To the design office,

We supply small sheet-metal shops that weld enclosures and trays by hand and can't find welders. We want to offer them a complete laser welding station: a six-axis robot arm standing on a cabinet that holds the laser, its chiller and the controls. The cabinet top is the work table. We expect to sell 200 a year.

The arm must carry 12 kg at its flange. The laser is a 3 kW fibre source. Typical work is a tray up to 400 x 200 mm, with seams about 35 mm above the table, welded on three sides in one clamping. Folded edges wander, so the station must find the seam and make beads up to 4 mm wide. It should return to a point within 0.1 mm. Work and fixture weigh up to 300 kg, and the table may sag 0.5 mm at most under them.

Customers move the station between cells without a forklift, through doors 1,000 mm wide and over floors that limit us to 900 kg. Keep it under 2,000 mm long, with the table between 850 and 1,050 mm high. Floors are concrete and may be drilled. Workshops are dusty and reach 35 °C. Supply is 400 V three-phase, fused at 32 A. The customer provides a light-tight cell. Electrical equipment must follow IEC 60204-1, and the stop and door circuits must reach category 3.

Our own works will build it. They are machine builders with a sheet-metal shop and a jobbing foundry nearby. Their press brake bends up to 2 m, and no single pattern, die or mould may cost more than 8,000 euros. The station should cost us no more than 45,000 euros to build.

Regards,
Product manager, welding equipment

**Design reasoning**

**What the tray and the 12 kg ask of the arm**

The arm stands at the rear, with J1 515 mm behind the middle of the table. That leaves 1,190 mm clear from the arm's 350 mm adapter plate to the front edge. In the middle of the table it would leave 675 mm on each side, and the work would lie too close under a folded arm.

Link lengths are 150 mm from J1 to J2, 600 to J3, a 200 offset, 640 to the wrist centre and 100 to the flange. For the tray's front seam I set the lower arm 49° forward and the forearm 49° below level. The wrist centre is then 1,174 mm ahead of J1 and 492 mm above the table. With the beam leaning 20°, the focus falls 1,155 mm ahead and 32 mm up. Full reach to the wrist centre is 150 + 600 + √(200² + 640²) = 1,420 mm.

The hardest static case is the arm stretched level, with the payload's centre 80 mm beyond the flange. My weight budget is 16 kg for the lower arm, 22 for the elbow, 11 for the forearm and 5 for the wrist. All of these are estimates until the first arm is weighed.

**Six axes, need against supply**

- **J1** carries no weight torque. At full stretch the inertia is about 72 kg m², so the 1,225 N m peak gives 17 rad/s², or 230°/s in 0.24 s. A 1.5 kW motor drives a 24:90 spur pair and a hollow 32.54:1 cycloidal reducer.
- **J2** needs 9.81 × (16×0.30 + 22×0.65 + 11×0.99 + 5×1.27 + 12×1.45) = 527 N m. The 2 kW motor gives 6.4 × 121 = 774, and the reducer's rating limits it to 600. The conduit has to live within the remaining 73.
- **J3** needs 9.81 × (22×0.05 + 11×0.39 + 5×0.67 + 12×0.85) = 186 N m against 225.
- **J4** needs about 25 N m with the wrist bent square, against 50.
- **J5** needs 12 × 9.81 × 0.18 = 21 N m plus about 1.5 for the wrist itself, against 24. This is the tightest axis.
- **J6** has 15 N m, which holds 12 kg up to 127 mm off its axis. J5 allows less: about 60 mm when the centre is 80 mm beyond the flange.

J1 to J3 use bought cycloidal reducers. Their own bearings carry the links, so the lower arm can be one-sided. A fork would need a second bearing and a second bored wall at each joint. J4 to J6 use bought lapped hypoid sets, which give J4 65 to 1 and J5 60 to 1 in a single stage. J5 turns on a crossed roller bearing of 50 x 80 x 13, and J6 on one of 55 x 120 x 15.

**Weight where it doesn't hurt**

Base and turret are grey iron, since J2 doesn't lift them. The cast links beyond J2 are A356. The lower arm is a hollow casting with 7 mm walls. At its narrowest, taken as a box of 118 x 64, J2's full 1,500 N m peak bends it at 1.5×10⁶ / 69,000 = 22 MPa.

The 8,000 euro limit rules out die casting for parts of this size, so the links and rounded covers are sand cast. Sand casting asks for draft, cores with prints, and about 3 mm of stock on machined faces. At 200 a year the works drill in jigs and mill the seats. Spur gears are hobbed and case-hardened.

**Getting a fibre past an elbow**

Motor cables run mostly inside: up through J1, round the outside of the shoulder, inside the lower arm, through the hollow J3 and on through J4's 50 mm bore. I would like the laser fibre there too. However, it wants a 200 mm bend radius where it moves, and the J3 and J4 axes are only 200 mm apart, so it can't turn twice in that space.

Fibre, water, air and head signals therefore run outside in a 56 mm conduit. It is held behind the turret, twice at the elbow and on a mast above the head. A loop under the table pays out length. The price is a restricted J1, as the weak spots at the end show.

**A head that finds and fills a wandering seam**

A seam sensor looks about 60 mm to one side of the beam. It leads only when the head travels that way, so other seams must be scanned before they are welded. Two galvanometer mirrors swing ±0.3°, which turns the beam by twice as much. With the 250 mm focus lens the spot sweeps 2 × 250 × tan 0.6° = 5.2 mm. A fixed beam would need the arm itself to weave.

Water cools the fibre's plug, the galvo block and the core block. A protective window slides out in a drawer, and an air knife keeps spatter off it. Most of the head's own parts are milled or turned from 6061 stock, which needs no tooling.

**Table and cabinet**

The table is a 20 mm steel plate over rails 686 mm apart. With 3,000 N at mid-span on a strip 500 mm wide, it sags 3,000 × 686³ / (48 × 210,000 × 333,000) = 0.29 mm. A 10 mm plate would sag eight times as much. The side rails add to this. As plain 60 x 100 x 3 tube, each would sag 1,500 × 1,456³ / (48 × 210,000 × 1,262,000) = 0.36 mm at mid-length if its ends turned freely, which makes 0.65 mm with the plate. So a flat bar of 60 x 12, 1,400 mm long, is welded under each rail. Together they have a second moment of about 2,470,000 mm⁴, with the tube's round corners taken off, and sag 1,500 × 1,456³ / (48 × 210,000 × 2,470,000) = 0.19 mm. With the ends held rigid it would be a quarter of that, and the welded corners lie in between.

Under the arm, two 60 x 100 x 3 tubes lie 300 mm apart. They take J2's peak as about 5 kN up on one and down on the other.

The frame is welded from stock tube, and the skin is 1.5 mm sheet. The longest fold is 1,523 mm, which suits the 2 m brake. Lips behind the door and side panels hide the skin's screws at the front and sides.

Four braked castors take 350 kg each. At 800 kg they carry 200 kg each on average on a flat floor. On an uneven one, two diagonal castors can carry nearly all of it, about 400 kg each if its centre lay midway. With the arm folded I estimate the centre up to 80 mm further back. The castors stand 1,356 mm apart, so the rear one can take 800 × (1/2 + 80 / 1,356) = 447 kg. On site, levelling feet lift the wheels 5 mm clear.

Inside, a partition separates the wet side from the switchgear. The chiller blows through its own duct and a grille in the left panel, so its heat doesn't stay in the cabinet.

**Power and stopping**

Laser 9 kW, chiller 3.5 and drives 2.5 make 15 kW, or 15,000 / (√3 × 400) = 22 A. Stop buttons act through one safety relay on two contactors in series and on the drives' torque. The cell door acts through a second relay, which locks the laser and leaves the mains on.

**Building and servicing it**

1. Weld and coat the frame. Slide in the floor, then fit chiller, shelf, laser, switchgear and controller.
2. Fit the skin and table, then the arm's base on its adapter plate.
3. Build upward: J1 reducer, turret, J2, lower arm, elbow, forearm.
4. Assemble the wrist on the bench and lay it into the forearm from the side. Fit the head last.

Side panels lift off after two quarter-turn locks. Gear rooms have grease ports that can be reached with the motors in place. J1 to J3 find zero on hardened stop pins, and J4 to J6 by marks.

**Check against the brief**

- **12 kg payload:** not shown yet. With its centre 80 mm from the flange's face and 60 mm off its axis, J5 needs 12 × 9.81 × 0.19 + 1.5 = 23.9 N m against 24, and the 1.5 is an estimate. The wrist must be weighed before release, and J5 needs a stronger drive if it comes out heavier. The head's beam lies 140 mm off that axis, so the head itself must weigh less than 12 kg. Head and conduit must be weighed.
- **3 kW laser:** missed. The source gives 3 kW, but the fibre can't carry it safely until it keeps its 200 mm at the elbow, as the weak spots show.
- **400 x 200 tray, three sides, 35 mm up:** met for reach. J1 stays within about ±26°.
- **4 mm bead:** met for sweep, 5.2 mm. Seam finding is to be tested.
- **0.1 mm return:** to be tested. I expect about 0.08.
- **300 kg, 0.5 mm sag:** met. The plate sags 0.29 mm and the rails add 0.19 at most, which makes 0.48.
- **1,000 mm doors:** met, 858 mm over the locks.
- **Moving without a forklift:** missed on an uneven floor, met on a flat one. Crossing a sill or a dip can load two castors above their 350 kg, so before release all four must give way to castors rated for at least 550 kg, as a station of 900 kg would put 503 on a rear one. These may need larger wheels, more height under the frame and places further from the levelling feet, which have still to be worked out.
- **2,000 mm length:** met, 1,742 mm over the stop button.
- **Table height:** met, 940 mm.
- **900 kg:** not shown. The budget is 706 kg, but the table alone is 227 kg and the total may come nearer 800. All parts' weights must be added up before release, and the first station put on a scale.
- **32 A supply:** met, 22 A at unity power factor and 32 A only at 0.68. Chiller and laser take 6 and 14 A, which leaves 12 A for the 2.5 kW drives and the small supplies.
- **Dust and 35 °C:** to be tested. The air openings in floor, door and rear panel have no filters, so they must get filter mats first, and the chiller's 2,000 m³/h must be worked out through them.
- **IEC 60204-1:** the isolator, at 630 mm, is within its 600 to 1,900 mm. The rest is to be assessed.
- **Category 3:** built with two channels, to be validated.
- **8,000 euros per tool and 45,000 per station:** not costed. Sand patterns, stock tube, folded sheet and bought gear sets serve both. The foundry has still to price each pattern with its core boxes, and the works the whole parts list, before release.

Weak spots:

- The conduit's turn at the elbow is tighter than the fibre's 200 mm. A fibre that breaks there can burn through the conduit, so before release the elbow's two holders must be moved until it keeps 200 mm in every working pose; the wider loop will need more room around the arm.
- Behind the turret it keeps that radius only from about −30° to +35° of J1. It meets the base's guard from about +70°. The controller therefore keeps J1 within that −30° to +35°, which leaves room for the tray's ±26°. The conduit must come off the arm before J1, J2 or J3 seeks its stop pin.
- J2's peak torque can lift two feet, so all four are bolted to the floor before the arm runs. Four M10 drop-in anchors with their bolts come in the box, and each further cell needs four anchors of its own.

Four changes are not in the model yet: it still has the 350 kg castors and the elbow's two holders where they bend the fibre too tightly, and it lacks the filter mats and the floor anchors with their bolts.

design.py (build123d, millimetres) builds the pieces and their assembly, and ends with product, the parts list, where each made piece names the folder of its shop programs. Its other words: bodies: what moves as one, the first standing still; joins: how the copies of a body hold; joints: a tree, each at 0 in the pose drawn; couples: gears, screws, belts and cables; cables: drawn only; order: each copy with the way it comes from, and how far; show: about six seconds of the product at work; carries: the load of its use; yearly: how many are made in a year; spec: the ratings, loads, sizes and flows of such a product; drives: what moves each axis; tools: tool points with their payload; unit: two parts of one bought reducer or screw. Part 1 of 5:

FILE: design.py
"""Laser welding station: a six-axis arm with a wobble head on the cabinet that holds its laser, chiller and controller."""

import math
from bisect import bisect
from contextlib import contextmanager
from functools import cache
from itertools import accumulate

from build123d import *


# ---- Axes. Each link has its own frame: X forward, Y to the arm's left, Z up. "Depth" is measured to the right, along -Y.
ARM_Y = 515  # J1 behind the middle of the table
SHOULDER = (150, 450)  # J2 in front of J1, and above the table
LOWER_ARM = 600  # J2 to J3
ELBOW_OFFSET = 200  # J3 to the forearm's axis
FOREARM = 640  # to the wrist centre
WRIST = 100  # wrist centre to the flange's face
J1, J2, J3, J4, J5, J6 = -2, 19, 43, 0, 42, 0

# ---- Base
ADAPTER = (350, 340, 25)
ADAPTER_SCREWS = [(x, y) for x in (-160, 160) for y in (-150, 150)]
BASE_BOLTS = 250  # square of the four M16
BASE_DOWEL = (125, 95)  # a diamond pin stands opposite
BASE_TOP, BASE_WALL = 210, 8
BASE_FOOT = [(143, -166, 14), (143, 163, 14), (-98, 163, 20), (-147, 128, 20), (-147, -128, 20), (-98, -166, 20)]
BASE_BRIM = [(148, -196, 20), (148, 168, 14), (-100, 168, 20), (-152, 131, 20), (-152, -150, 20), (-100, -196, 20)]
BASE_REAR, BASE_PORT, BASE_PORT_AT = -153, (150, 80), (35, 125)  # seat and window of the connector plate
BASE_SLOT, BASE_SLOT_AT = (30, 72), (10, 125)  # sling slot in the left wall
STOCK, BLEND = 3, 4  # on the castings' faces that are machined; radius of their inside corners
TOOLING = 7  # holes by which the large pieces are screwed to the mill's plate
BASE_TOOLING = [(70, -138), (70, 138), (126, -62), (126, 62), (-10, -142), (-80, -140), (-80, 128), (-126, 0)]

# ---- J1: hollow cycloidal reducer on the base, spur stage in the turret
J1_SEAT, J1_FACE = 270, 306  # heights of the reducer's flange and of its output
J1_FLANGE, J1_SPIGOT, J1_CASE_PCD, J1_OUT_PCD = 222, 182, 202, 160
J1_TEETH, J1_MOTOR_ANGLE = (24, 90), 60
J1_GEAR_Z, J1_GEAR_PCD = 316, 66
MODULE = 1.5  # of the J1 and J3 spur stages
TUBE = (40, 35, 135)  # cable tube: outside, bore, length
J1_STOP_RADIUS, J1_STOP_ANGLE, J1_STOP_SEAT = 122, 62, 22  # a pin under the turret meets the base's, half a turn from it, at 172.5 degrees either way
J1_DOWEL = (J1_OUT_PCD / 2, 0)
# An O-ring under the motor's pilot shuts the gear room off from two bolts' counterbores: bore and cord, its seat below the pad, its height when squeezed
J1_MOTOR_RING, J1_MOTOR_RING_SEAT, J1_MOTOR_RING_GAP = (50, 3), 5.3, 2.3

# ---- Turret
NECK = 188
TURRET_FLOOR = (338, 369)
TURRET_WALL = (14, 24)  # depths of the upright wall's faces
TURRET_RIM = (-110, 252, 338, 556, 95, 45, 50, 20)  # rear, front, bottom, top; corner radii front top, front bottom, rear top, rear bottom
TURRET_ROWS = [(-14, *TURRET_RIM), (24, -108, 254, 338, 557, 78, 35, 50, 26), (62, -95, 253, 338, 557, 57, 28, 45, 42), (100, -68, 249, 338, 556, 42, 24, 38, 60),
               (138, -30, 240, 338, 555, 34, 22, 34, 70), (170, 6, 229, 338, 554, 31, 22, 32, 74), (192, 36, 216, 341, 551, 30, 22, 31, 74), (206, 62, 200, 349, 543, 28, 22, 30, 70),
               (213, 86, 180, 364, 528, 24, 22, 26, 56)]
TURRET_SCREWS = [(-97, 400), (-55, 544), (50, 544), (229, 357)]
TURRET_LUG = -125  # face for the conduit holder
HARNESS_CLAMP = (-66, -60, 363)  # its screw and seat on the floor; it keeps the harness under the lower arm's sweep
COVER_PARTING, COVER_CROWN = 447, (2.2, 2.3, 2.6, 2.8, 3, 3.3, 4.2, 6, 8)  # the cover's rows stand out at its parting, for draft

# ---- J2: cycloidal reducer with the motor in line
J2_FLANGE, J2_SPIGOT, J2_CASE_PCD, J2_OUTPUT, J2_OUT_PCD = 190, 160, 175, 150, 116
J2_FACE, J2_MOTOR_Y = 64, 20  # depth of the output face; the motor's flange
# A pin in the reducer's case runs in an arc of the lower arm's hub, whose ends stop J2 and J3 two degrees past their ranges: pin, length, radius, angle, range
HUB_STOPS, OVERTRAVEL, STOP_ARC_DEPTH = {"J2": (12, 28, 86, 225, (-90, 160)), "J3": (10, 20, 69, 45, (-160, 95))}, 2, 8

# ---- Lower arm: along it, rear and front edge, depth of the inner and the outer face
ARM_ROWS = [(-100, -100, 100, 52, 116), (20, -98, 98, 52, 116), (90, -68, 80, 49, 116), (170, -59, 66, 46, 114), (320, -70, 54, 46, 112), (460, -70, 48, 46, 110),
            (530, -73, 56, 50, 110), (590, -80, 80, 57, 110), (680, -80, 80, 60, 110)]
ARM_PARTING, ARM_WALL = 82, 7
ARM_HOLES, ARM_HOLE = [(0, 200), (-8, 363), (-11, 470)], 56  # core holes in the inner face
ARM_INLET, ARM_OUTLET = (8, 150), (-8, 425)  # harness holes in the outer face
ARM_BOSSES, ARM_BOSS_FACE = [(-42, 240), (-30, 290)], 41  # on the inner face, tapped for a user's cable clamps
ARM_HUB_SEAT, ARM_RELIEFS = 88, (54, 62)  # depths of the screws' seats and of the reliefs for the reducers
ARM_HUBS = [(0, 140, 164, 110), (LOWER_ARM, 106, 128, 105)]  # along the arm, pocket, cover, depth of the cover's seat

# ---- J3: spur stage and hollow cycloidal reducer
J3_FLANGE, J3_SPIGOT, J3_CASE_PCD, J3_OUTPUT, J3_OUT_PCD = 155, 128, 142, 116, 88
J3_FACE, J3_SEAT, J3_MOTOR_Y = 72, 42, 20  # depths of the output face and of the flange; the motor's flange
J3_TEETH, J3_GEAR_BORE, J3_GEAR_PCD = (40, 80), 35, 47
J3_TUBE = (28, 24, 107)  # carries the harness along the axis: outside, bore, length

# ---- Elbow housing and J4
J4_REAR, J4_STEP, J4_FRONT, J4_NOSE = 22, 95, 160, 176  # along the forearm's axis
J4_BARREL, J4_BULGE = (136, 170), 10  # rear and front barrel; the front one lies that much higher
J4_SHAFT, HOSE_BORE, J4_BORE = 80, 50, 120
J4_BEARINGS = (40, 136)
J4_PINION_X, J4_OFFSET, J4_SLANT, J4_MOTOR_AT = 66, 38, 28, 95  # the hypoid pinion: place, offset, slant; its motor's flange
J4_BOX = [(24, -40, 3), (127, -40, 3), (124, 48, 8), (90, 80, 8), (36, 80, 8), (27, 71, 4)]  # section of the gear box: along the forearm, across it
J4_CAP_PCD, J4_NOSE_PCD, J4_RING_PCD = 134, 65, 102
J4_HEAD, J4_FLANGE, J4_PAIR = 12.6, (88.5, 98), 11  # the pinion's pitch diameter; the shaft's flange for the ring gear; the pinion's bearings from the motor
ELBOW_BOSS, ELBOW_EYE = (-92, 66), (-92, 73)

# ---- Forearm: along it, left edge, depth of the beam, half height
FOREARM_ROWS = [(169, 60, 60, 60), (196, 63, 72, 64), (240, 63, 95, 70), (405, 62, 95, 70), (508, 56, 95, 58)]
BEAM_FACE, BEAM_RIM, BEAM_END, BEAM_WALL = 28, 92, 505, 8
BAY_START, BAY_HOLE, TUBE_END, TUBE_BORE = 246, (268, 0), 376, 112
BEAM_SCREWS = [(x, s * z) for x, z in ((262, 65.5), (424, 63.5), (490, 55.5)) for s in (1, -1)]

# ---- Wrist: two motors in the beam, hypoid pairs at J5, a mitre and a spur pair to the hollow flange
WRIST_MOTOR_X, TONGUE_FACE = 390, 40
WRIST_MOTORS = [(31, 84), (-31, 88)]  # height and depth of the J5 and the J6 motor
WRIST_HEADS = {"J5": (11, 226), "J6": (12, 235)}  # the pinions' pitch diameters, and their ends from the motors
TONGUE_SCREWS = [(x, z) for x in (456, 488) for z in (-33, 33)]
TONGUE_DOWELS = [(472, -12), (472, 12)]
NECK_HALF, NECK_FACE, NECK_FLANGE, NECK_END = 45, 105, 553, 564  # half height, depth of the outer face; the flange to the wrist housing
NECK_SCREWS, NECK_DOWELS = [(y, z) for y in (-70, -98) for z in (-51, 51)], [(-70, 9), (-98, -9)]
HUB, HUB_FACE, HUB_BOSS, HUB_WEB, HUB_RIM, HUB_COVER_PCD = 120, 63, 76, (81, 91), 107, 112
LINK, LINK_FACE, LAYSHAFT_DEPTH = 108, 61, 47
J5_BEARING_AT, J5_RING, J5_RING_PCD, J5_PILOT, J5_HUB_PCD = 62.5, 102, 91, 29, 37
CROSS_BEARINGS, LAYSHAFT_BEARINGS, J6_RING = (66, 85), (26, 50), (92, 100.5)
J6_TEETH, J6_BEARING_X, J6_FACES = (18, 76), 77, (64, 70)  # the split gear and the flange gear begin there
J6_PLAY = 0.15  # the split gear is turned that far against the flange gear, which leaves 0.01 of the pair's backlash
FLANGE_PCD = 65

# ---- Head, in the flange's frame: X along the beam, Z away from the flange's axis
BEAM_Z, BLOCK = 140, 50
MAST_AT, MAST, MAST_LENGTH, BRACKET_STEP = (-47, 94), 24, 400, 103.5
CORE_LENGTH, MIRROR_X, LENS_X, DRAWER_X, LENS_SPACER = 145, 40, 88, 108, 13
LENS_SEAT, LENS_EDGE = 7, 4  # the collimating lens's seat in its barrel, and its rim; its flat face looks at the fibre's end, on the step in the socket
COLLIMATOR_AT, GALVO_SIDE, WOBBLE = (-60, 122), -80, 0.3  # that swing of a mirror sweeps the spot over 5 mm
GALVO_ROOM, GALVO_WATER, GALVO_WINDOW = (MIRROR_X, 137), (-38, 110), (34, 56, -106, -85)
KNIFE_END, KNIFE_SLIT, KNIFE_SCREWS = 193, (20, 0.6), [(y, z) for y in (-15, 15) for z in (120, 155)]
BRACKET_SCREWS = [(x, y) for x in (60, 96) for y in (-9, 9)]
GALVO_SCREWS, GALVO_COVER_SCREWS = [(12, 146), (63, 121)], [(14, 112), (66, 135)]
SENSOR_AT, SENSOR_TILT = (202, -98), 14
SENSOR_PLATE_SCREWS = [(123, 16), (139, 16)]
CLAMP_X, CLAMP_Z, CLAMP_SCREWS = -318, 226, (MAST_AT[1] - 22, MAST_AT[1] + 22, 166, 278)  # the conduit's end clamp

# ---- Process conduit
CONDUIT, HOLDER_FOOT, HOLDER_PITCH = 56, 50, 44
HOLDER_POST = (58, 276, 22)  # on the J4 barrel: along the forearm, foot, height
HOLDER_PLATE_AT, HOLDER_PLATE_SCREWS = (4, -132), [(-12, -72), (20, -70)]
J3_COVER_SCREWS, J4_COVER_SCREWS, J4_CABLE = [(-24, -32), (-24, 28)], [(110, 8), (110, 38)], (-16, 192)

# ---- Cabinet, in the product's frame
WIDTH, LENGTH, SKIRT, TABLE_TOP, TABLE = 850, 1700, 125, 940, 20
CORNER, CORNER_LEGS = 14, (48, 88)
SKIN, SKIN_DEPTH = 1.5, 22  # the panels' sheet; their faces in front of the frame
TUBE_SIZE, TUBE_DEEP, TUBE_WALL = 60, 100, 3
RAIL_STRAP = (12, 1400)  # flat bar under each of the table's side rails: thickness, length; it ends short of the rail's welds
RIVET_NUTS = {5: (7, 9, 13.5, 6), 6: (9, 11, 15.5, 7), 10: (13, 15, 21, 11)}  # hole, countersunk head, length, thread
CLINCH_NUTS = {5: (6.4, 8.7, 2), 6: (8.7, 11, 4)}  # hole, body, height
SILL, BAND, FASCIA = 150, 853, 770  # edges of the dark bands
LIP, LIP_SCREW = 28, 18  # the bands' and covers' hidden lips, and their screws from the edge
PIVOT, DOOR_GAPS = (364.5, -842), (1.6, 3)  # the door's pivot; its washer below and its play above
LATCH_AT, LATCH = (-306, 460), (32, 123)
VENTS, VENT, VENT_PITCH, VENT_Z = (9, 8), (48, 7), (61.5, 20.5), 279
LOCK_AT = (700, 771)
PANEL_STUD_Z = (300, 450)  # the earth studs inside the right and the left panel
CONTROL_PLATE, CONTROL_Z = (452, 64), 866
SOCKET_X, SELECTOR_X, STOP_X = (-188, -134), (-52, 33, 118), 196
LAMP, LAMP_Z = (352, 16), 803
FOOT_PLATE, CASTOR_Y, CASTOR_HOLES = 12, 678, (60, 80)
TABLE_PORTS = [((-20, 732), 70), ((70, 728), 70)]  # for the conduit and the arm's cable
DECK, SHELF_TOP, SHELF_HALF, SHELF_Y, PARTITION_Y = 3, 650, 270, (-740, 60), 130
CHILLER, LASER, CONTROLLER = (470, 660, 430), (440, 680, 150), (470, 320, 400)
CHILLER_AT, LASER_AT, CONTROLLER_AT = (0, -400), (0, -360), (-40, 570)
DUCT, DUCT_AT, DUCT_SEAL = (500, 300), (CHILLER_AT[1], 420), 3  # from the chiller's fan to the left panel; the gap that its foam closes
SHELF_TIE, PARTITION_TOP, CONDUIT_HOLDER_Y = (225, 80), 700, 156  # the ties' place and width
FANS, ISOLATOR_AT, MAINS_AT, CELL_AT, PENDANT_AT = [(-170, 700), (170, 700)], (270, 630), (270, 260), (215, 410), (275, 410)
AIR_AT, GAS_AT, GAS_OUT_AT = (215, 260), (215, 305), (215, 350)  # air for the knife; shielding gas in, and out to the fixture
RAIL_Z, BOARD_AT, SUPPLY_AT, GALVO_SUPPLY_AT = 600, (120, 430), (-120, 430), (-60, 290)
BOARD, BOARD_HOLES = (100, 70), (90, 60)

# ---- Servomotors: frame, length, flange, pilot, screw circle, screw, shaft, its length, key
MOTORS = {"2 kW": (100, 179, 10, 95, 115, 8, 19, 55, 6), "1.5 kW": (100, 160, 10, 95, 115, 8, 19, 55, 6), "0.75 kW": (80, 125, 8, 70, 90, 5, 19, 35, 6),
          "0.4 kW": (60, 112, 8, 50, 70, 4, 14, 30, 5), "0.2 kW": (60, 100, 8, 50, 70, 4, 11, 30, 4)}
# ---- Cycloidal reducers: flange, its height, spigot, its depth, screws (circle, size); output, its height, screws (circle, size, count)
REDUCERS = {"J1": (J1_FLANGE, 30, J1_SPIGOT, 32, (J1_CASE_PCD, 8), 180, J1_FACE - J1_SEAT, (J1_OUT_PCD, 10, 6)),
            "J2": (J2_FLANGE, 26, J2_SPIGOT, 26, (J2_CASE_PCD, 8), J2_OUTPUT, J2_FACE - TURRET_WALL[1], (J2_OUT_PCD, 10, 8)),
            "J3": (J3_FLANGE, 18, J3_SPIGOT, 22, (J3_CASE_PCD, 6), J3_OUTPUT, J3_FACE - J3_SEAT, (J3_OUT_PCD, 8, 8))}
# ---- Crossed roller bearings: bore, outside, width, rollers' circle, holes, inner and outer circle, screw
ROLLERS = {"J5": (50, 80, 13, 64), "J6": (55, 120, 15, 85, 8, 65, 105, 5)}

PITCH = {3: 0.5, 4: 0.7, 5: 0.8, 6: 1, 8: 1.25, 10: 1.5, 12: 1.75, 16: 2, 20: 2.5}
CLEAR = {3: 3.4, 4: 4.5, 5: 5.5, 6: 6.6, 8: 9, 10: 11, 12: 13.5, 16: 17.5}
HEAD = {3: 5.5, 4: 7, 5: 8.5, 6: 10, 8: 13, 10: 16, 12: 18, 16: 24}
SINK = {3: 6.5, 4: 8, 5: 10, 6: 11, 8: 15, 10: 18, 12: 20, 16: 26}
DRAFT, NIP = 1.5, 0.01  # a small bearing's ring is that much tight on its steel shaft
DIAMOND_LAND, DIAMOND_PLAY, DIAMOND_NIP = 1.5, 0.04, 0.025  # a diamond pin's two lands, its head's clearance, and its s6 shank's oversize
DOWEL_NIP = 0.012  # a hardened m6 stop pin is that much over its size
BASE_PIN_SEAT, WRIST_PIN_SEAT, PIN_ROOM = 15, 8, 0.5  # half of each pin is pressed down to its hole's floor; the other hole's floor keeps it in, with that room
ALLOY_SEATS = {30: 29.98, 47: 46.98, 100: 99.95}  # outer rings stay tight in aluminium that is 40 K warmer


# ======== Drawing aids ========

FRONT, SIDE, PLAN = Plane.YZ, Plane.XZ, Plane.XY  # sketch planes: (Y, Z) along X; (X, Z) along the depth; (X, Y) along Z
SUB, COMMON = Mode.SUBTRACT, Mode.INTERSECT
UP, DOWN = (Align.CENTER, Align.CENTER, Align.MIN), (Align.CENTER, Align.CENTER, Align.MAX)


def polar(radius, angle):
    return radius * math.cos(math.radians(angle)), radius * math.sin(math.radians(angle))


def circle_of(pcd, count, start=0, about=(0, 0)):
    return [(about[0] + x, about[1] + y) for x, y in (polar(pcd / 2, start + 360 * k / count) for k in range(count))]


def grid(us, vs):
    return [(u, v) for u in us for v in vs]


def spots(plane, level, points=((0, 0),), back=False):
    """Places on a face that lies at that level of the plane, with Z out of the face: along the plane's normal, or back against it."""
    return [plane.location * Location((u, v, level), (180 * back, 0, 0)) for u, v in points]


def raised(places, height):
    return [place * Pos(0, 0, height) for place in places]


def outline(corners):
    """A face through corners (u, v) or (u, v, radius)."""
    points, ends = [Vector(c[0], c[1]) for c in corners], []
    for k, corner in enumerate(corners):
        p, radius = points[k], corner[2] if len(corner) > 2 else 0
        a, b = (points[k - 1] - p).normalized(), (points[(k + 1) % len(points)] - p).normalized()
        half = math.radians(a.get_angle(b)) / 2
        ends.append((p + a * (radius / math.tan(half)), p + (a + b).normalized() * (radius / math.sin(half) - radius), p + b * (radius / math.tan(half))) if radius else (p,))
    edges = []
    for here, following in zip(ends, ends[1:] + ends[:1]):
        if len(here) == 3:
            edges.append(Edge.make_three_point_arc(*here))
        if (following[0] - here[-1]).length > 1e-6:
            edges.append(Edge.make_line(here[-1], following[0]))
    face = Face(Wire(edges))
    return face if face.normal_at().Z > 0 else -face


def oblong(u0, u1, v0, v1, radius=0):
    return outline([(u0, v0, radius), (u1, v0, radius), (u1, v1, radius), (u0, v1, radius)])


def centred(size, at=(0, 0), radius=0):
    return oblong(at[0] - size[0] / 2, at[0] + size[0] / 2, at[1] - size[1] / 2, at[1] + size[1] / 2, radius)


def disc(diameter, at=(0, 0)):
    return Face(Wire.make_circle(diameter / 2, Plane((*at, 0))))


def prism(face, start, end, plane=PLAN, mode=Mode.ADD):
    """Extrudes a sketch between two levels of the plane."""
    return extrude(plane.offset(start) * face, end - start, dir=plane.z_dir, mode=mode)


def tapered(face, start, end, plane=PLAN, edge=0, draft=DRAFT):
    """A sketch drawn out from a parting with draft, its far edge rounded."""
    base = plane.offset(start) * face
    solid = Solid.extrude_taper(base if end > start else -base, plane.z_dir * (end - start), draft)
    far = solid.faces().sort_by(Axis(plane.origin, plane.z_dir))[-1 if end > start else 0]
    return solid.fillet(edge, far.edges()) if edge else solid


def drafted(face, low, parting, high, plane=PLAN, edge=0):
    return tapered(face, parting, low, plane, edge).fuse(tapered(face, parting, high, plane, edge))


def spun(profile, plane=PLAN, at=(0, 0)):
    """A solid of revolution about the plane's normal, from corners (diameter, level) or (diameter, level, radius)."""
    half = Plane.XZ * outline([(c[0] / 2, *c[1:]) for c in profile])
    return plane.location * Pos(*at, 0) * Solid.revolve(half, 360, Axis.Z)


def steps(*stages, bore=0, edge=0.5):
    """The profile of a turned piece: stages (diameter, from, to) in a row, the two ends chamfered."""
    outer = [corner for d, a, b in stages for corner in ((d, a), (d, b))]
    (d0, z0), (d1, z1) = outer[0], outer[-1]
    outer = [(d0 - 2 * edge, z0), (d0, z0 + edge), *outer[1:-1], (d1, z1 - edge), (d1 - 2 * edge, z1)]
    return outer + ([(bore + 2 * edge, z1), (bore, z1 - edge), (bore, z0 + edge), (bore + 2 * edge, z0)] if bore else [(0, z1), (0, z0)])


def lofted(sections, plane=PLAN, ruled=True):
    """A solid through sketches (level, face)."""
    return Solid.make_loft([(plane.offset(level) * face).outer_wire() for level, face in sections], ruled)


def edges_near(builder, *points):
    return [min(builder.edges(), key=lambda edge: edge.distance_to(point)) for point in points]


def blend(builder, *points, radius=BLEND):
    """Fillets, one after the other, the edges that pass nearest to the points."""
    for point in points:
        fillet(edges_near(builder, point), radius)


def inside_corners(solid):
    def is_one(edge, faces):
        normals = [face.normal_at(edge @ 0.5) for face in faces]
        return len(faces) == 2 and normals[0].get_angle(normals[1]) > 20 and solid.is_inside(edge @ 0.5 + (normals[0] - normals[1]).normalized() * 0.05)

    return [edge for edge in solid.edges() if is_one(edge, [face for face in solid.faces() if edge in face.edges()])]


def holes(places, diameter, depth, above=0):
    with Locations(*raised(places, above)):
        Cylinder(diameter / 2, depth + above, align=DOWN, mode=SUB)


def seat(places, diameter, depth, above=0, lead=0.5):
    """A fitting bore with a lead-in chamfer."""
    wide = diameter + 2 * lead
    tool = spun([(0, above), (wide, above), *([(wide, 0)] if above else []), (diameter, -lead), (diameter, -depth), (0, -depth)])
    add([place * tool for place in places], mode=SUB)


def tapped(places, size, engaged):
    """Blind threads, drilled four pitches deeper than the screw goes."""
    holes(places, size, engaged + 4 * PITCH[size])


def sunk(places, size, grip, above, wide=0):
    """Counterbored screw holes; the places are the seats of the heads."""
    holes(places, CLEAR[size], grip)
    holes(places, wide or SINK[size], 0, above)


def grease_ports(places, length):
    """Tapped M6 for a plug, or for a nipple while the grease is changed."""
    holes(places, 6, length, 2)


def zero_mark(place):
    """A dot that lines up with another across the joint."""
    holes([place], 2, 1.5, 1)


def section(x, y0, y1, z0, z1, n, mid, slope):
    """A full oval across X: y0 to y1 wide at the parting mid, z0 to z1 high; both halves lean in by the draft."""
    y, half, edges = (y0 + y1) / 2, (y1 - y0) / 2, []
    for high in (z1 - mid, z0 - mid):
        lean = min(slope * abs(high), 0.6 * half)
        turns = [k * math.pi / 400 for k in range(401)]
        rise = [abs(math.sin(t)) ** (2 / n) if 0 < k < 400 else 0 for k, t in enumerate(turns)]
        fine = [Vector(x, y + (half - lean * r) * math.copysign(abs(math.cos(t)) ** (2 / n), math.cos(t)), mid + high * r) for t, r in zip(turns, rise)]
        run = [0, *accumulate((b - a).length for a, b in zip(fine, fine[1:]))]
        marks = [(bisect(run, s := run[-1] * k / 12) - 1, s) for k in range(1, 12)]
        points = [fine[0], *(fine[i] + (fine[i + 1] - fine[i]) * ((s - run[i]) / (run[i + 1] - run[i])) for i, s in marks), fine[-1]]
        ways = [Vector(0, -lean, way * high).normalized() * (run[-1] / 12) for way in (1, -1)]
        edges.append(Edge.make_spline(points, ways, parameters=list(range(13)), scale=False))
    return Wire(edges)


def barrel_end(row, depth, mid):
    """Rows that close an end over depth as a barrel about Z."""
    x, y0, y1, z0, z1 = row
    y, rows = (y0 + y1) / 2, []
    for f in (0.12, 0.2, 0.3, 0.4, 0.5, 0.6, 0.7, 0.8, 0.87, 0.93, 0.97, 0.99, 1):
        high = 1 - (1 - f) ** 4 * 1.3
        rows.append((x + depth * (1 - math.sqrt(1 - f * f)), y + (y0 - y) * f, y + (y1 - y) * f, mid + (z0 - mid) * high, mid + (z1 - mid) * high))
    return rows


def even(rows, count):
    """Rows at even steps, on curves that pass through the given ones without overshoot."""
    spans = [math.hypot(b[0] - a[0], max(abs(v - u) for u, v in zip(a[1:5], b[1:5]))) for a, b in zip(rows, rows[1:])]
    rates = [[(v - u) / h for u, v in zip(a, b)] for a, b, h in zip(rows, rows[1:], spans)]
    slopes = [rates[0], *([2 * p * q / (p + q) if p * q > 0 else 0 for p, q in zip(a, b)] for a, b in zip(rates, rates[1:])), rates[-1]]
    out = []
    for i in range(count):
        s, k = i * sum(spans) / (count - 1), 0
        while k < len(spans) - 1 and s > spans[k]:
            s, k = s - spans[k], k + 1
        t, h = s / spans[k], spans[k]
        out.append([(1 + 2 * t) * (1 - t) ** 2 * a + t * (1 - t) ** 2 * h * p + t * t * (3 - 2 * t) * b + t * t * (t - 1) * h * q for a, b, p, q in zip(rows[k], rows[k + 1], slopes[k], slopes[k + 1])])
    return out


def flowing(rows, n, mid, plane, count):
    """A smooth solid along the plane's X through rows (x, y0, y1, z0, z1), drafted from mid."""
    rows = even(rows, count)
    near = [(rows[max(k - 1, 0)], rows[min(k + 1, count - 1)]) for k in range(count)]
    steep = [min(math.hypot(1, max(abs(b[1] - a[1]), abs(b[2] - a[2])) / (b[0] - a[0])), 4) for a, b in near]
    return Solid.make_loft([plane * section(*row, n, mid, math.tan(math.radians(DRAFT)) * s) for row, s in zip(rows, steep)])


def folded(path, thickness, radius=None):
    """The section of a bent sheet, from the corners of one face; the metal lies to the left. A corner may name its own inside radius."""
    points, near, far = [Vector(*c[:2]) for c in path], [], []
    ways = [(b - a).normalized() for a, b in zip(points, points[1:])]
    for k, p in enumerate(points):
        before, after = ways[max(k - 1, 0)], ways[min(k, len(ways) - 1)]
        left = Vector(-before.Y - after.Y, before.X + after.X) / (1 + before.dot(after))
        turn, inside = before.cross(after).Z, path[k][2] if len(path[k]) > 2 else radius or thickness
        radii = (0, 0) if abs(turn) < 1e-6 else (inside + thickness, inside)[::1 if turn > 0 else -1]
        near.append((p.X, p.Y, radii[0]))
        far.append((*tuple(p + left * thickness)[:2], radii[1]))
    return outline(near + far[::-1])


def toothed(module, teeth, backlash=0.08):
    """A 20 degree involute spur gear with a tooth on its +u axis."""
    pitch = module * teeth / 2
    base, tip, root = pitch * math.cos(math.radians(20)), pitch + module, pitch - 1.25 * module
    involute = lambda r: math.tan(a := math.acos(min(base / r, 1))) - a
    half = lambda r: math.degrees((math.pi * module / 2 - backlash) / (2 * pitch) + involute(pitch) - involute(r))
    start, edges = max(base, root), []
    for k in range(teeth):
        at = lambda r, side, tooth=k: polar(r, 360 * tooth / teeth + side * half(r))
        for side in (-1, 1):
            edges.append(Edge.make_three_point_arc(*(at(r, side) for r in (start, (start + tip) / 2, tip))))
            if root < start:
                edges.append(Edge.make_line(at(root, side), at(start, side)))
        edges += [Edge.make_line(at(tip, -1), at(tip, 1)), Edge.make_line(at(root, 1), at(root, -1, k + 1))]
    return Face(Wire(edges))


def keyway(bore, width, play=0.0):
    """A DIN 6885 keyway, or with negative play its key, on the +u side of a bore."""
    return oblong(0, bore / 2 + {3: 1.4, 4: 1.8, 5: 2.3, 6: 2.8}[width] + 10 * play, -width / 2 - play, width / 2 + play)


def slot(size, at=(0, 0)):
    return centred(size, at, min(size) / 2 - 1e-9)


def arc_slot(width, radius, start, end):
    """A slot with round ends about the origin, from one angle to another."""
    middle, edges = (start + end) / 2, []
    for r in (radius - width / 2, radius + width / 2):
        edges.append(Edge.make_three_point_arc(polar(r, start), polar(r, middle), polar(r, end)))
    for angle, turn in ((start, -90), (end, 90)):
        edges.append(Edge.make_three_point_arc(polar(radius - width / 2, angle), Vector(polar(radius, angle)) + Vector(polar(width / 2, angle + turn)), polar(radius + width / 2, angle)))
    face = Face(Wire(edges))
    return face if face.normal_at().Z > 0 else -face


def hexagon(across_flats):
    return outline(circle_of(across_flats / math.cos(math.radians(30)), 6))


# ======== The links as they are cast ========

J1_MOTOR = polar(MODULE * sum(J1_TEETH) / 2, J1_MOTOR_ANGLE)
J3_MOTOR = (-MODULE * sum(J3_TEETH) / 2, 0)
J4_AXIS = (0, ELBOW_OFFSET)
J4_DRIVE = Plane((0, 0, ELBOW_OFFSET), x_dir=(1, 0, 0), z_dir=(0, *polar(1, J4_SLANT - 90)))  # Z along the J4 pinion, toward its motor
ALONG_ARM = Plane((0, 0, 0), x_dir=(0, 0, 1), z_dir=(0, -1, 0))
BASE_BOSSES = grid((-BASE_BOLTS / 2, BASE_BOLTS / 2), (-BASE_BOLTS / 2, BASE_BOLTS / 2))
TURRET_STOP, BASE_STOP = polar(J1_STOP_RADIUS, J1_STOP_ANGLE), polar(J1_STOP_RADIUS, J1_STOP_ANGLE + 180)


def across(corners):
    """A sketch on J4_DRIVE from corners (along the forearm, out from its axis)."""
    return outline([(x, -m, *r) for x, m, *r in corners])


def inset(face, distance):
    return Face(face.outer_wire().offset_2d(-distance, Kind.INTERSECTION))


def between(rear, front, parting=PLAN):
    """The room between two faces across X that have draft from the parting."""
    return drafted(oblong(rear, front, -400, 400), -150, 0, 150, parting)


@cache
def base_body():
    foot = ADAPTER[2] - STOCK
    with BuildPart() as body:
        add(lofted([(foot, outline(BASE_FOOT)), (BASE_TOP - 6, outline(BASE_BRIM))]))
        add(tapered(outline(BASE_BRIM), BASE_TOP - 6, BASE_TOP, edge=5))
        add(spun([(0, 200), (J1_FLANGE + 18, 200), (J1_FLANGE + 18, BASE_TOP), (J1_FLANGE + 2, BASE_TOP + 8, 10), (J1_FLANGE - 1, J1_SEAT + STOCK), (0, J1_SEAT + STOCK)]))  # reducer's collar
        add(lofted([(BASE_TOP - 2, outline([(20, -122, 12), (20, 156, 12), (-96, 158, 20), (-144, 124, 20), (-144, -122, 20)])),
                    (252, outline([(10, -90, 12), (10, 100, 12), (-56, 100, 20), (-100, 62, 20), (-100, -90, 20)]))]))  # rear haunch
        add(lofted([(BASE_TOP - 4, oblong(-80, 140, -192, -164, 12)), (262, oblong(-62, 126, -189, -167, 9)), (306, oblong(-24, 92, -185, -171, 6))]))  # guard
        add(tapered(oblong(100, 140, -44, 40, 8), BASE_TOP - 2, 254, edge=4, draft=3))  # front block
        add(base_pad() & Solid.make_box(40, 300, 200, Plane((BASE_REAR, -150, 60))))
        blend(body, (-142, 5, BASE_TOP), (30, -192, BASE_TOP), (110, -16, 254), (-111, 0, 241))
        add(tapered(disc(42, BASE_STOP), BASE_TOP - 2, J1_SEAT + STOCK, draft=3))  # boss for J1's stop pin
    return body.part


def base_pad():
    """The connector plate's pad, running on into the print of the core that forms its face."""
    return lofted([(70, oblong(-185, -140, -62, 132, 4)), (BASE_TOP - 6, oblong(-190, -140, -66, 136, 4)), (BASE_TOP - 3, oblong(-188, -142, -64, 134, 4))])


@cache
def base_room():
    foot = ADAPTER[2] - STOCK
    with BuildPart() as room:
        add(lofted([(foot, inset(outline(BASE_FOOT), BASE_WALL)), (BASE_TOP - 11, inset(outline(BASE_BRIM), BASE_WALL + 1))]))
        fillet(room.edges().group_by(Axis.Z)[-1], BLEND)
        prism(disc(J1_SPIGOT - 2 * STOCK), 190, J1_SEAT + STOCK)
        for x, y in grid((1, -1), (1, -1)):  # pads for the bolts and dowels
            prism(oblong(*sorted((x * 104, x * 200)), *sorted((y * 82, y * 220)), 14), 0, 66, mode=SUB)
        prism(centred(BASE_PORT, BASE_PORT_AT, 12), -170, -130, FRONT)
        prism(centred(BASE_SLOT, BASE_SLOT_AT, 12), -175, -150, SIDE)
    return room.part


def rim(x0, x1, z0, z1, front_top, front_bottom, rear_top, rear_bottom, crown=0):
    front, rear = ([(x1 + crown, COVER_PARTING)], [(x0 - crown, COVER_PARTING)]) if crown else ([], [])
    return outline([(x0, z0, rear_bottom), (x1, z0, front_bottom), *front, (x1, z1, front_top), (x0, z1, rear_top), *rear])


TURRET_PARTING = sum(TURRET_WALL) / 2
NECK_PLAN = [(103, -TURRET_PARTING), (101, 62, 40), (66, 138, 26), (-20, 100, 60), (-92, 62, 70), (-96, -TURRET_PARTING), (-92, -94, 70), (88, -94, 70)]
FLOOR_PLAN = [(120, -TURRET_PARTING), (102, 20, 20), (99, 131, 12), (-12, 131, 12), (-30, 97, 30), (-92, 62, 30), (-97, 38, 4), (TURRET_LUG - 2, 38, 5), (TURRET_LUG - 4, -TURRET_PARTING),
              (TURRET_LUG - 3, -32, 4), (-97, -33, 2), (-93, -95, 60), (82, -95, 60), (86, -27, 4)]
GUSSET_PLAN = [(90, -TURRET_PARTING), (198, -TURRET_PARTING), (196, 28, 10), (96, 112, 10), (84, 112)]  # carries J1's torque from the floor to the shoulder ring
SHOULDER_RING = [(52.5, 547.5, 97), (52.5, 415, 97), (74, 347, 8), (205, 347, 8), (247.5, 415, 97), (247.5, 547.5, 97)]
PAD_PLAN = [(100, -TURRET_PARTING), (98, 130, 11), (-11, 130, 11), (-14, -TURRET_PARTING)]


def leaning(z0, z1, reach=140):
    """A slab between two heights that thins by the draft to both sides of the turret's parting."""
    lean, y = reach * math.tan(math.radians(1.1)), -TURRET_PARTING
    return FRONT.offset(-300) * outline([(y, z0), (y + reach + 20, z0 + lean), (y + reach + 20, z1 - lean), (y, z1), (y - reach - 20, z1 - lean), (y - reach - 20, z0 + lean)])


@cache
def turret_body():
    with BuildPart() as body:
        add(drafted(rim(*TURRET_RIM), TURRET_WALL[0] - 2, TURRET_PARTING, TURRET_WALL[1] + 2, SIDE))
        add(tapered(outline(SHOULDER_RING), TURRET_PARTING, -9, SIDE, 4))
        add(tapered(centred((110, 110), SHOULDER, 12), -5, -J2_MOTOR_Y - STOCK, SIDE, 2, 3))  # J2 motor's pad
        for plan, z0, z1 in ((FLOOR_PLAN, TURRET_FLOOR[0] - 1, TURRET_FLOOR[1] - 4), (PAD_PLAN, 350, TURRET_FLOOR[1] + 5), (NECK_PLAN, J1_FACE - 5, 348), (GUSSET_PLAN, 344, 367)):
            add(Solid.extrude(Plane.XY.offset(290) * outline(plan), (0, 0, 100)) & Solid.extrude(leaning(z0, z1), (600, 0, 0)))
        blend(body, (95, 9, SHOULDER[1]), (150, 9, 366), (38, -12, 374), (-62, -12, 365), (71, -74, 347))
    return body.part


@cache
def turret_skin():
    rows = [(y + bool(k), x0 - 1, x1 + 1, z0 - 1.5, z1 + 1.5, *(r + 1 for r in radii), crown) for k, ((y, x0, x1, z0, z1, *radii), crown) in enumerate(zip(TURRET_ROWS, COVER_CROWN))]
    skin = lofted([(-y, rim(*rest)) for y, *rest in even(rows, 14)], SIDE, ruled=False)
    return skin & drafted(oblong(-200, 300, -60, rows[-1][0] - 0.3), 300, COVER_PARTING, 600)


def turret_room(wall=3):
    rows = [(y, x0 + wall * (1 + k / 6), x1 - wall * (1 + k / 12), z0 + wall, z1 - wall, *(r - wall for r in radii), COVER_CROWN[k] - 1) for k, (y, x0, x1, z0, z1, *radii) in enumerate(TURRET_ROWS)]
    rows = [(y - (wall + 2 if k == len(rows) - 1 else wall * k / 12 + 1), *rest) for k, (y, *rest) in enumerate(rows)]
    return lofted([(-y, rim(*rest)) for y, *rest in even(rows, 14)], SIDE, ruled=False)


def arm_rows(wall=0):
    return [(z, -front + wall, -rear - wall, inner + wall, outer - wall) for z, rear, front, inner, outer in ARM_ROWS]


@cache
def lower_arm_body():
    rows = arm_rows()
    return flowing(barrel_end(rows[0], 100, ARM_PARTING) + rows[1:-1] + barrel_end(rows[-1], -80, ARM_PARTING)[::-1], 5, ARM_PARTING, ALONG_ARM, 44)


@cache
def elbow_body():
    case = outline([(84, -84, 82), (84, 84, 82), (-38, 84, 70), (-138, 44, 14), (-138, -44, 14), (-38, -84, 70)])
    web = outline([(-52, 40, 8), (70, -10, 8), (130, 84, 30), (130, 200, 8), (28, 200, 8), (10, 110, 60)])
    with BuildPart() as body:
        add(drafted(case, -J3_MOTOR_Y - STOCK, 0, J3_SEAT + STOCK, SIDE, 4))
        add(drafted(web, -16, 0, 40, SIDE, 5))
        add(drafted(disc(52, ELBOW_BOSS), -14, 0, 40, SIDE, 8))  # rear boss
        add(spun([(0, 0), (J4_BARREL[0] - 5, 0), (J4_BARREL[0], J4_STEP + 4), (0, J4_STEP + 4)], FRONT, J4_AXIS) & between(J4_REAR - 3, 200, SIDE))
        add(spun([(0, 82), (J4_BARREL[1] - 28, 82), (J4_BARREL[1], J4_STEP + 1, 6), (J4_BARREL[1], 180), (0, 180)], FRONT, (0, ELBOW_OFFSET + J4_BULGE)) & between(J4_STEP - 5, J4_FRONT + 4.5, SIDE))
        box = Solid.extrude(J4_DRIVE.offset(-75) * across(J4_BOX), J4_DRIVE.z_dir * (75 + J4_MOTOR_AT + STOCK))
        add(box & Solid.extrude(FRONT * outline([(0, 40), (200, 40), (200, 274), (0, 282)]), (200, 0, 0)))
        add(drafted(oblong(32, 84, 244, HOLDER_POST[1] + STOCK, 4), -36, 0, 33, SIDE, 3))  # pad for the conduit holder
        blend(body, (54, 16, 65), (-91, 14, 63), (27, 66, 208), (92, -64, 221), (74, 16, 98))
    return body.part


def beam_half(x):
    (x0, *_, h0), (x1, *_, h1) = FOREARM_ROWS[-2:]
    return min(h0, h0 + (h1 - h0) * (x - x0) / (x1 - x0))


@cache
def forearm_body():
    def cross(left, depth, half):
        corner = min(half - 4, max(3, (95 - depth) * 1.6))
        return outline([(left, -half, min(left, half) - 1), (left, half, min(left, half) - 1), (-depth, half, corner), (-depth - 2, 0), (-depth, -half, corner)])

    def scoop(out):
        return outline([(TUBE_END - 14 - out, 90), (TUBE_END + 6 - out, -BEAM_FACE - out + 2, 46), (600, -BEAM_FACE - out + 2), (600, 90)])

    with BuildPart() as body:
        add(lofted([(x, cross(*sizes)) for x, *sizes in FOREARM_ROWS], FRONT))
        add(lofted([(-80, scoop(2)), (0, scoop(0)), (80, scoop(2))]), mode=SUB)
        add(drafted(oblong(FOREARM_ROWS[0][0], BEAM_END + STOCK, -120, 120), -80, 0, 80), mode=COMMON)
    return body.part


@cache
def wrist_neck_body():
    half, flange, end, parting = NECK_HALF, NECK_FLANGE - 4, NECK_END + STOCK, 86
    plan = [(WRIST_MOTOR_X, half, 3), (flange, half, 5), (flange, HUB / 2 - 2, 3), (end, HUB / 2 - 2, 3)]
    with BuildPart() as body:
        add(drafted(outline([(x, -z, r) for x, z, r in plan] + plan[::-1]), HUB_FACE - 2, parting, NECK_FACE, SIDE, 2))
        add(drafted(oblong(WRIST_MOTOR_X - STOCK, 405, -61, 61, 5), 54, parting, 118, SIDE, 2))  # motor flange
        fillet(body.edges(Select.NEW), 3)
        add(lofted([(TONGUE_FACE - 2, oblong(443, 512, -39, 39, 6)), (66, oblong(436, 524, -40, 40, 6))], SIDE))  # foot
        fillet(body.edges(Select.NEW), 2)
    return body.part


@cache
def wrist_housing_body():
    hub = HUB / 2
    plan = [(NECK_END - STOCK, hub - 2, 3), (FOREARM, hub), (FOREARM + hub, hub, hub - 0.5)]
    return drafted(outline([(x, -z, *r) for x, z, *r in plan] + plan[::-1]), HUB_FACE - 2, (HUB_FACE + HUB_RIM) / 2, HUB_RIM + 2, SIDE, 2)


@cache
def wrist_link_body():
    r = LINK / 2
    arm = outline([(-r, -r, r - 0.5), (16, -r, 40), (52, -27, 20), (J6_BEARING_X - 9, -26), (J6_BEARING_X - 9, 26), (52, 27, 20), (16, r, 40), (-r, r, r - 0.5)])
    lens = outline([(-25.5, 0), (-27, 30, 30), (-35, r + 4), (-LINK_FACE - 3, r + 4), (-LINK_FACE - 5, 0), (-LINK_FACE - 3, -r - 4), (-35, -r - 4), (-27, -30, 30)])
    with BuildPart() as body:
        prism(arm, 20, 70, SIDE)
        prism(lens, -60, 90, FRONT, COMMON)
        add(spun([(0, 46), (106, 46), (127, 60, 6), (127, 90), (0, 90)], FRONT) & between(50.5, J6_BEARING_X + 6))
        fillet(body.edges(Select.NEW), 2)
    return body.part


@cache
def head_bracket_body():
    face = BEAM_Z - BLOCK / 2
    with BuildPart() as body:
        add(tapered(outline([(-48, -48, 47), (48, -48, 47), (48, 20, 30), (34, 60, 30), (34, face + 4.5, 4), (-34, face + 4.5, 4), (-64, 104, 14), (-64, 70, 14), (-48, 36, 20)]), -5, 14, FRONT, 2))
        add(tapered(oblong(-32, 32, face - 14, face + 4, 4), 0, 112, FRONT, draft=1.1))
        for y in (-21, 21):  # gussets
            add(lofted([(10, oblong(y - 4.5, y + 4.5, 22, face - 6, 2)), (104, oblong(y - 2.5, y + 2.5, face - 16, face - 8, 2))], FRONT))
        fillet(inside_corners(body.part), 3)
    return body.part


# ======== Screw and dowel places of the arm, each in its link's frame ========


def motor_holes(size):
    return circle_of(MOTORS[size][4], 4, 45)


def around(place, points, level=0):
    return [place * Pos(u, v, level) for u, v in points]


def case_holes(axis):
    return circle_of(REDUCERS[axis][4][0], 8, 22.5)


def output_holes(axis):
    pcd, _, count = REDUCERS[axis][7]
    return circle_of(pcd, count, 180 / count)


# The motors' flanges, with Z along the shaft, and the reducers' seats, with Z toward the output
J1_MOTOR_SEAT, = spots(PLAN, TURRET_FLOOR[1], [J1_MOTOR], back=True)
J2_MOTOR_SEAT, = spots(SIDE, -J2_MOTOR_Y, [SHOULDER])
J3_MOTOR_SEAT, = spots(SIDE, -J3_MOTOR_Y, [J3_MOTOR])
J4_MOTOR_SEAT, = spots(J4_DRIVE, J4_MOTOR_AT, [(J4_PINION_X, -J4_OFFSET)], back=True)
WRIST_MOTOR_SEATS = spots(FRONT, WRIST_MOTOR_X, [(-depth, z) for z, depth in WRIST_MOTORS])
J1_REDUCER_SEAT, J2_REDUCER_SEAT, J3_REDUCER_SEAT = Pos(0, 0, J1_SEAT), spots(SIDE, TURRET_WALL[1], [SHOULDER])[0], spots(SIDE, J3_SEAT)[0]
FLIP = Rot(180, 0, 0)

BASE_DOWELS = [BASE_DOWEL, (-BASE_DOWEL[0], -BASE_DOWEL[1])]
PORT_SCREWS = grid((BASE_PORT_AT[0] - 85, BASE_PORT_AT[0] + 85), (BASE_PORT_AT[1] - 45, BASE_PORT_AT[1] + 45))
PLUG_AT, BATTERY_AT = (70, 125), (0, 125)
TURRET_BOLTS = spots(PLAN, 350, output_holes("J1"))
TURRET_HOLDER = spots(FRONT, TURRET_LUG, [(3 + s * HOLDER_PITCH / 2, 351) for s in (-1, 1)], back=True)
POST_SCREWS = spots(PLAN, HOLDER_POST[1], [(HOLDER_POST[0], s * HOLDER_PITCH / 2 - 2) for s in (-1, 1)])
J4_CAP_SCREWS = circle_of(J4_CAP_PCD, 6, 0)
J4_NOSE_SCREWS, J4_NOSE_DOWEL, J4_RING_SCREWS = circle_of(J4_NOSE_PCD, 6, 30), (J4_NOSE_PCD / 2, 0), circle_of(J4_RING_PCD, 6)
HUB_COVER_SCREWS = circle_of(HUB_COVER_PCD, 4, 45, (FOREARM, 0))
J5_RING_SCREWS, J5_HUB_SCREWS = circle_of(J5_RING_PCD, 6, 30), circle_of(J5_HUB_PCD, 8, 22.5)
FLANGE_SCREWS, FLANGE_DOWEL = circle_of(FLANGE_PCD, 8, 22.5), (0, -FLANGE_PCD / 2)
HARNESS_WINDOW, J3_CABLE = oblong(-80, -40, 370, 412, 12), (125, 0)

# Each gear room has a port at either end, so that new grease drives out the old. The cycloidal reducers have the second one in their case.
TURRET_GREASE = spots(FRONT, -95, [(-TURRET_PARTING, 322)], back=True), spots(SIDE, -9, [(SHOULDER[0], SHOULDER[1] + 68)], back=True)
ELBOW_GREASE = spots(SIDE, -J3_MOTOR_Y, [(30, -40)], back=True), spots(SIDE, 67.5, [(78, ELBOW_OFFSET)]), spots(SIDE, 84.5, [(120, ELBOW_OFFSET + J4_BULGE)])
HUB_GREASE = spots(FRONT, FOREARM + HUB / 2 - 0.5, [(-99, 0)])
LINK_GREASE = spots(FRONT, -LINK / 2, [(-44, 0)], back=True), spots(FRONT, 50.5, [(-13, -34)], back=True), [Rot(-135, 0, 0) * Pos(66, 0, 63.5)]


def case_port(axis):
    return spots(FRONT, -REDUCERS[axis][0] / 2, [(0, REDUCERS[axis][1] / 2)], back=True)


def stop_arc(axis):
    """As the lower arm sees the pin's way."""
    pin, _, radius, angle, ends = HUB_STOPS[axis]
    start, end = sorted(angle + turn * (1 if axis == "J2" else -1) for turn in ends)
    return arc_slot(pin + 1, radius, start - OVERTRAVEL, end + OVERTRAVEL)


def roller_holes(axis, inner):
    count, *circles = ROLLERS[axis][4:7]
    return circle_of(circles[not inner], count, 0 if inner else 180 / count)


def arm_cover_screws(along, pocket, cover, _):
    return circle_of((pocket + cover) / 2, 4, 45, (0, along))


def on_j4_drive(points):
    return [(x, -m) for x, m in points]


# ======== Base ========


def make_adapter_plate():
    with BuildPart() as plate:
        prism(centred(ADAPTER[:2], radius=10), 0, ADAPTER[2])
        sunk(spots(PLAN, 12, ADAPTER_SCREWS), 12, 12, 13)
        sunk(spots(PLAN, 17, BASE_BOSSES, back=True), 16, 8, 17)
        holes(spots(PLAN, ADAPTER[2], BASE_DOWELS), 10, BASE_PIN_SEAT)
        holes(spots(PLAN, ADAPTER[2]), 210, ADAPTER[2])  # under the base
        holes(spots(PLAN, ADAPTER[2], grid((-70, 70), (-110, 110))), TOOLING, ADAPTER[2])
    return plate.part


@cache
def base_casting():
    with BuildPart() as casting:
        add(base_body())
        add(base_room(), mode=SUB)
    return casting.part

def make_base():
    with BuildPart() as base:
        add(base_casting())
        prism(disc(600), 0, ADAPTER[2], mode=SUB)
        prism(disc(J1_FLANGE + 10), J1_SEAT, 280, mode=SUB)
        prism(disc(48, BASE_STOP), J1_SEAT, 280, mode=SUB)
        holes(spots(PLAN, J1_SEAT, [BASE_STOP]), 16, J1_STOP_SEAT)
        seat([J1_REDUCER_SEAT], J1_SPIGOT, 34)
        tapped(around(J1_REDUCER_SEAT, case_holes("J1")), 8, 14)
        tapped(spots(PLAN, ADAPTER[2], BASE_BOSSES, back=True), 16, 24)
        holes(spots(PLAN, ADAPTER[2], BASE_DOWELS, back=True), 10, BASE_PIN_SEAT + PIN_ROOM)
        holes(spots(FRONT, BASE_REAR, PORT_SCREWS, back=True), 5, 22)
        holes(spots(PLAN, BASE_TOP, BASE_TOOLING), TOOLING, 12, 40)
    return base.part


def make_connector_plate():
    with BuildPart() as plate:
        prism(centred((186, 106), BASE_PORT_AT, 6), BASE_REAR - 2, BASE_REAR, FRONT)
        holes(spots(FRONT, BASE_REAR, PORT_SCREWS), CLEAR[5], 2)
        holes(spots(FRONT, BASE_REAR, [PLUG_AT]), 50.5, 2)
        holes(spots(FRONT, BASE_REAR, [BATTERY_AT]), 40.5, 2)
    return plate.part


# ======== Turret ========


def turret_cores():
    """The gear room and the J2 reducer's recess, with their prints."""
    plan = outline([(65, -TURRET_PARTING), (62, 62, 55), (-62, 62, 55), (-65, -TURRET_PARTING), (-38, -62, 34), (38, -62, 34)])
    return [Solid.extrude(PLAN.offset(250) * plan, (0, 0, 100)) & Solid.extrude(leaning(262, 336), (600, 0, 0)), drafted(disc(J2_SPIGOT - 2 * STOCK, SHOULDER), 0, TURRET_PARTING, 50, SIDE, 4)]


@cache
def turret_casting():
    return turret_body() - turret_cores()


def make_turret():
    floor = TURRET_FLOOR[1]
    with BuildPart() as turret:
        add(turret_casting())
        prism(disc(300), 290, J1_FACE, mode=SUB)
        seat(spots(PLAN, J1_FACE, back=True), 142, 33)  # gear room and pilot
        holes(spots(PLAN, 339, back=True), TUBE[0], 26)
        holes(spots(PLAN, 339, back=True), TUBE[1], 36)
        prism(oblong(-60, 140, 22, 140), floor, 380, mode=SUB)  # J1 motor's pad
        seat([J1_MOTOR_SEAT * FLIP], MOTORS["1.5 kW"][3], 3.3)
        holes([J1_MOTOR_SEAT * FLIP], J1_MOTOR_RING[0] + 2 * J1_MOTOR_RING[1], J1_MOTOR_RING_SEAT)
        holes([J1_MOTOR_SEAT * FLIP], 44, 58)
        tapped(around(J1_MOTOR_SEAT * FLIP, motor_holes("1.5 kW")), 8, 10)
        sunk(TURRET_BOLTS, 10, 44, 26)
        holes(spots(PLAN, J1_FACE, [polar(J1_OUT_PCD / 2 + 2, angle) for angle in (125, 180, 240, 300)], back=True), TOOLING, 62)
        prism(oblong(-140, 280, 378, 580), TURRET_WALL[1], 30, SIDE, SUB)  # shoulder wall, the face toward the arm
        prism(disc(204, SHOULDER), TURRET_WALL[1], 30, SIDE, SUB)
        seat([J2_REDUCER_SEAT], J2_SPIGOT, 28)
        tapped(around(J2_REDUCER_SEAT, case_holes("J2")), 8, 14)
        prism(centred((120, 120), SHOULDER), -30, -J2_MOTOR_Y, SIDE, SUB)
        seat([J2_MOTOR_SEAT * FLIP], MOTORS["2 kW"][3], 20)
        holes(around(J2_MOTOR_SEAT * FLIP, motor_holes("2 kW")), 8, 20)
        sunk(spots(SIDE, TURRET_WALL[1], TURRET_SCREWS), 5, 14, 6)
        prism(HARNESS_WINDOW, 8, 30, SIDE, SUB)
        prism(oblong(-45, 50, 325, 385), -140, TURRET_LUG, FRONT, SUB)
        tapped(TURRET_HOLDER, 6, 12)
        holes(spots(PLAN, J1_FACE, [TURRET_STOP], back=True), 16, J1_STOP_SEAT)
        holes(spots(PLAN, J1_FACE, [J1_DOWEL], back=True), 8, 13)
        holes(spots(PLAN, HARNESS_CLAMP[2], [HARNESS_CLAMP[:2]]), 11, 0, 3)
        tapped(spots(PLAN, HARNESS_CLAMP[2], [HARNESS_CLAMP[:2]]), 5, 10)
        grease_ports(TURRET_GREASE[0], 30)
        grease_ports(TURRET_GREASE[1], 6)
    return turret.part


COVER_FACE = TURRET_WALL[0] - 2


def turret_cover_notch():
    """Clears the turret's floor; it runs up to the parting as a print of the core."""
    return tapered(outline([(132, -40), (108, 24), (105, 137, 16), (-17, 137, 16), (-35, 103), (-72, 83), (-145, 83), (-145, -40)]), COVER_PARTING, 320)


@cache
def turret_cover_casting():
    with BuildPart() as room:
        add(turret_room())
        for at in TURRET_SCREWS:  # bosses
            prism(disc(22, at), -8, 20, SIDE, SUB)
    with BuildPart() as casting:
        add(turret_skin())
        add(room.part, mode=SUB)
        prism(oblong(-140, 280, 320, 580), COVER_FACE, 30, SIDE, SUB)
        add(turret_cover_notch() & Solid.make_box(400, 300, 76, Plane((-200, -100, 300))), mode=SUB)
    return casting.part


def make_turret_cover():
    with BuildPart() as cover:
        add(turret_cover_casting())
        tapped(spots(SIDE, COVER_FACE, TURRET_SCREWS), 5, 8)
    return cover.part


def make_cable_tube():
    with BuildPart() as tube:
        add(spun(steps((TUBE[0] - 0.4, 0, TUBE[2] - 55), (TUBE[0] - 0.04, TUBE[2] - 55, TUBE[2]), bore=TUBE[1])))  # the seal runs on the thicker end
    return tube.part


PINIONS, GEAR_FACES, PINION_HUB = {"J1": (22, 36), "J3": (18, 30)}, {"J1": 18, "J3": 16}, 31  # face and length; face


def pinion_grub(face, length):
    return spots(FRONT, -PINION_HUB / 2, [(0, (face + length) / 2)], back=True)


def motor_pinion(teeth, face, length):
    """Keyed to a 19 mm motor shaft; the set screw bears on the shaft opposite the key."""
    with BuildPart() as pinion:
        prism(toothed(MODULE, teeth), 0, face)
        prism(disc(PINION_HUB), face, length)
        holes(spots(PLAN, length), 19, length)
        prism(keyway(19, 6), 0, length, mode=SUB)
        holes(pinion_grub(face, length), 5, PINION_HUB / 2)
    return pinion.part


def make_j1_pinion():
    return motor_pinion(J1_TEETH[0], *PINIONS["J1"])


def make_j1_gear():
    with BuildPart() as gear:
        prism(toothed(MODULE, J1_TEETH[1]) - disc(52), 0, GEAR_FACES["J1"])
        sunk(spots(PLAN, 12, circle_of(J1_GEAR_PCD, 6)), 5, 12, 6)
    return gear.part


# ======== Lower arm ========


@cache
def lower_arm_room():
    """The core, with its prints in the three core holes and the harness hole."""
    rows = arm_rows(ARM_WALL)
    with BuildPart() as room:
        add(flowing([(112, -68, 58, 55, 108), *rows[3:6], (512, rows[5][1] - 2, rows[5][2], 55, 103)], 5, ARM_PARTING, ALONG_ARM, 12))
        blend(room, (0, -55, 112), (0, -55, 512), radius=6)
        for at in ARM_HOLES:
            add(tapered(disc(ARM_HOLE + 1, at), 66, 24, SIDE))
        add(tapered(disc(42, ARM_INLET), 96, 136, SIDE))
    return room.part


@cache
def lower_arm_outside():
    with BuildPart() as outside:
        add(lower_arm_body())
        for at in ARM_BOSSES:
            add(tapered(disc(18, at), 52, ARM_BOSS_FACE, SIDE, 2, 8))
        for (along, pocket, *_), recess, face in zip(ARM_HUBS, (J2_OUTPUT, J3_OUTPUT), (J2_FACE, J3_FACE)):
            add(tapered(disc(pocket - 4, (0, along)), 120, ARM_HUB_SEAT + STOCK, SIDE, 4, 2), mode=SUB)
            add(tapered(disc(recess - 4, (0, along)), 44, face - STOCK, SIDE, 4, 2), mode=SUB)
    return outside.part


@cache
def lower_arm_casting():
    return lower_arm_outside() - lower_arm_room()
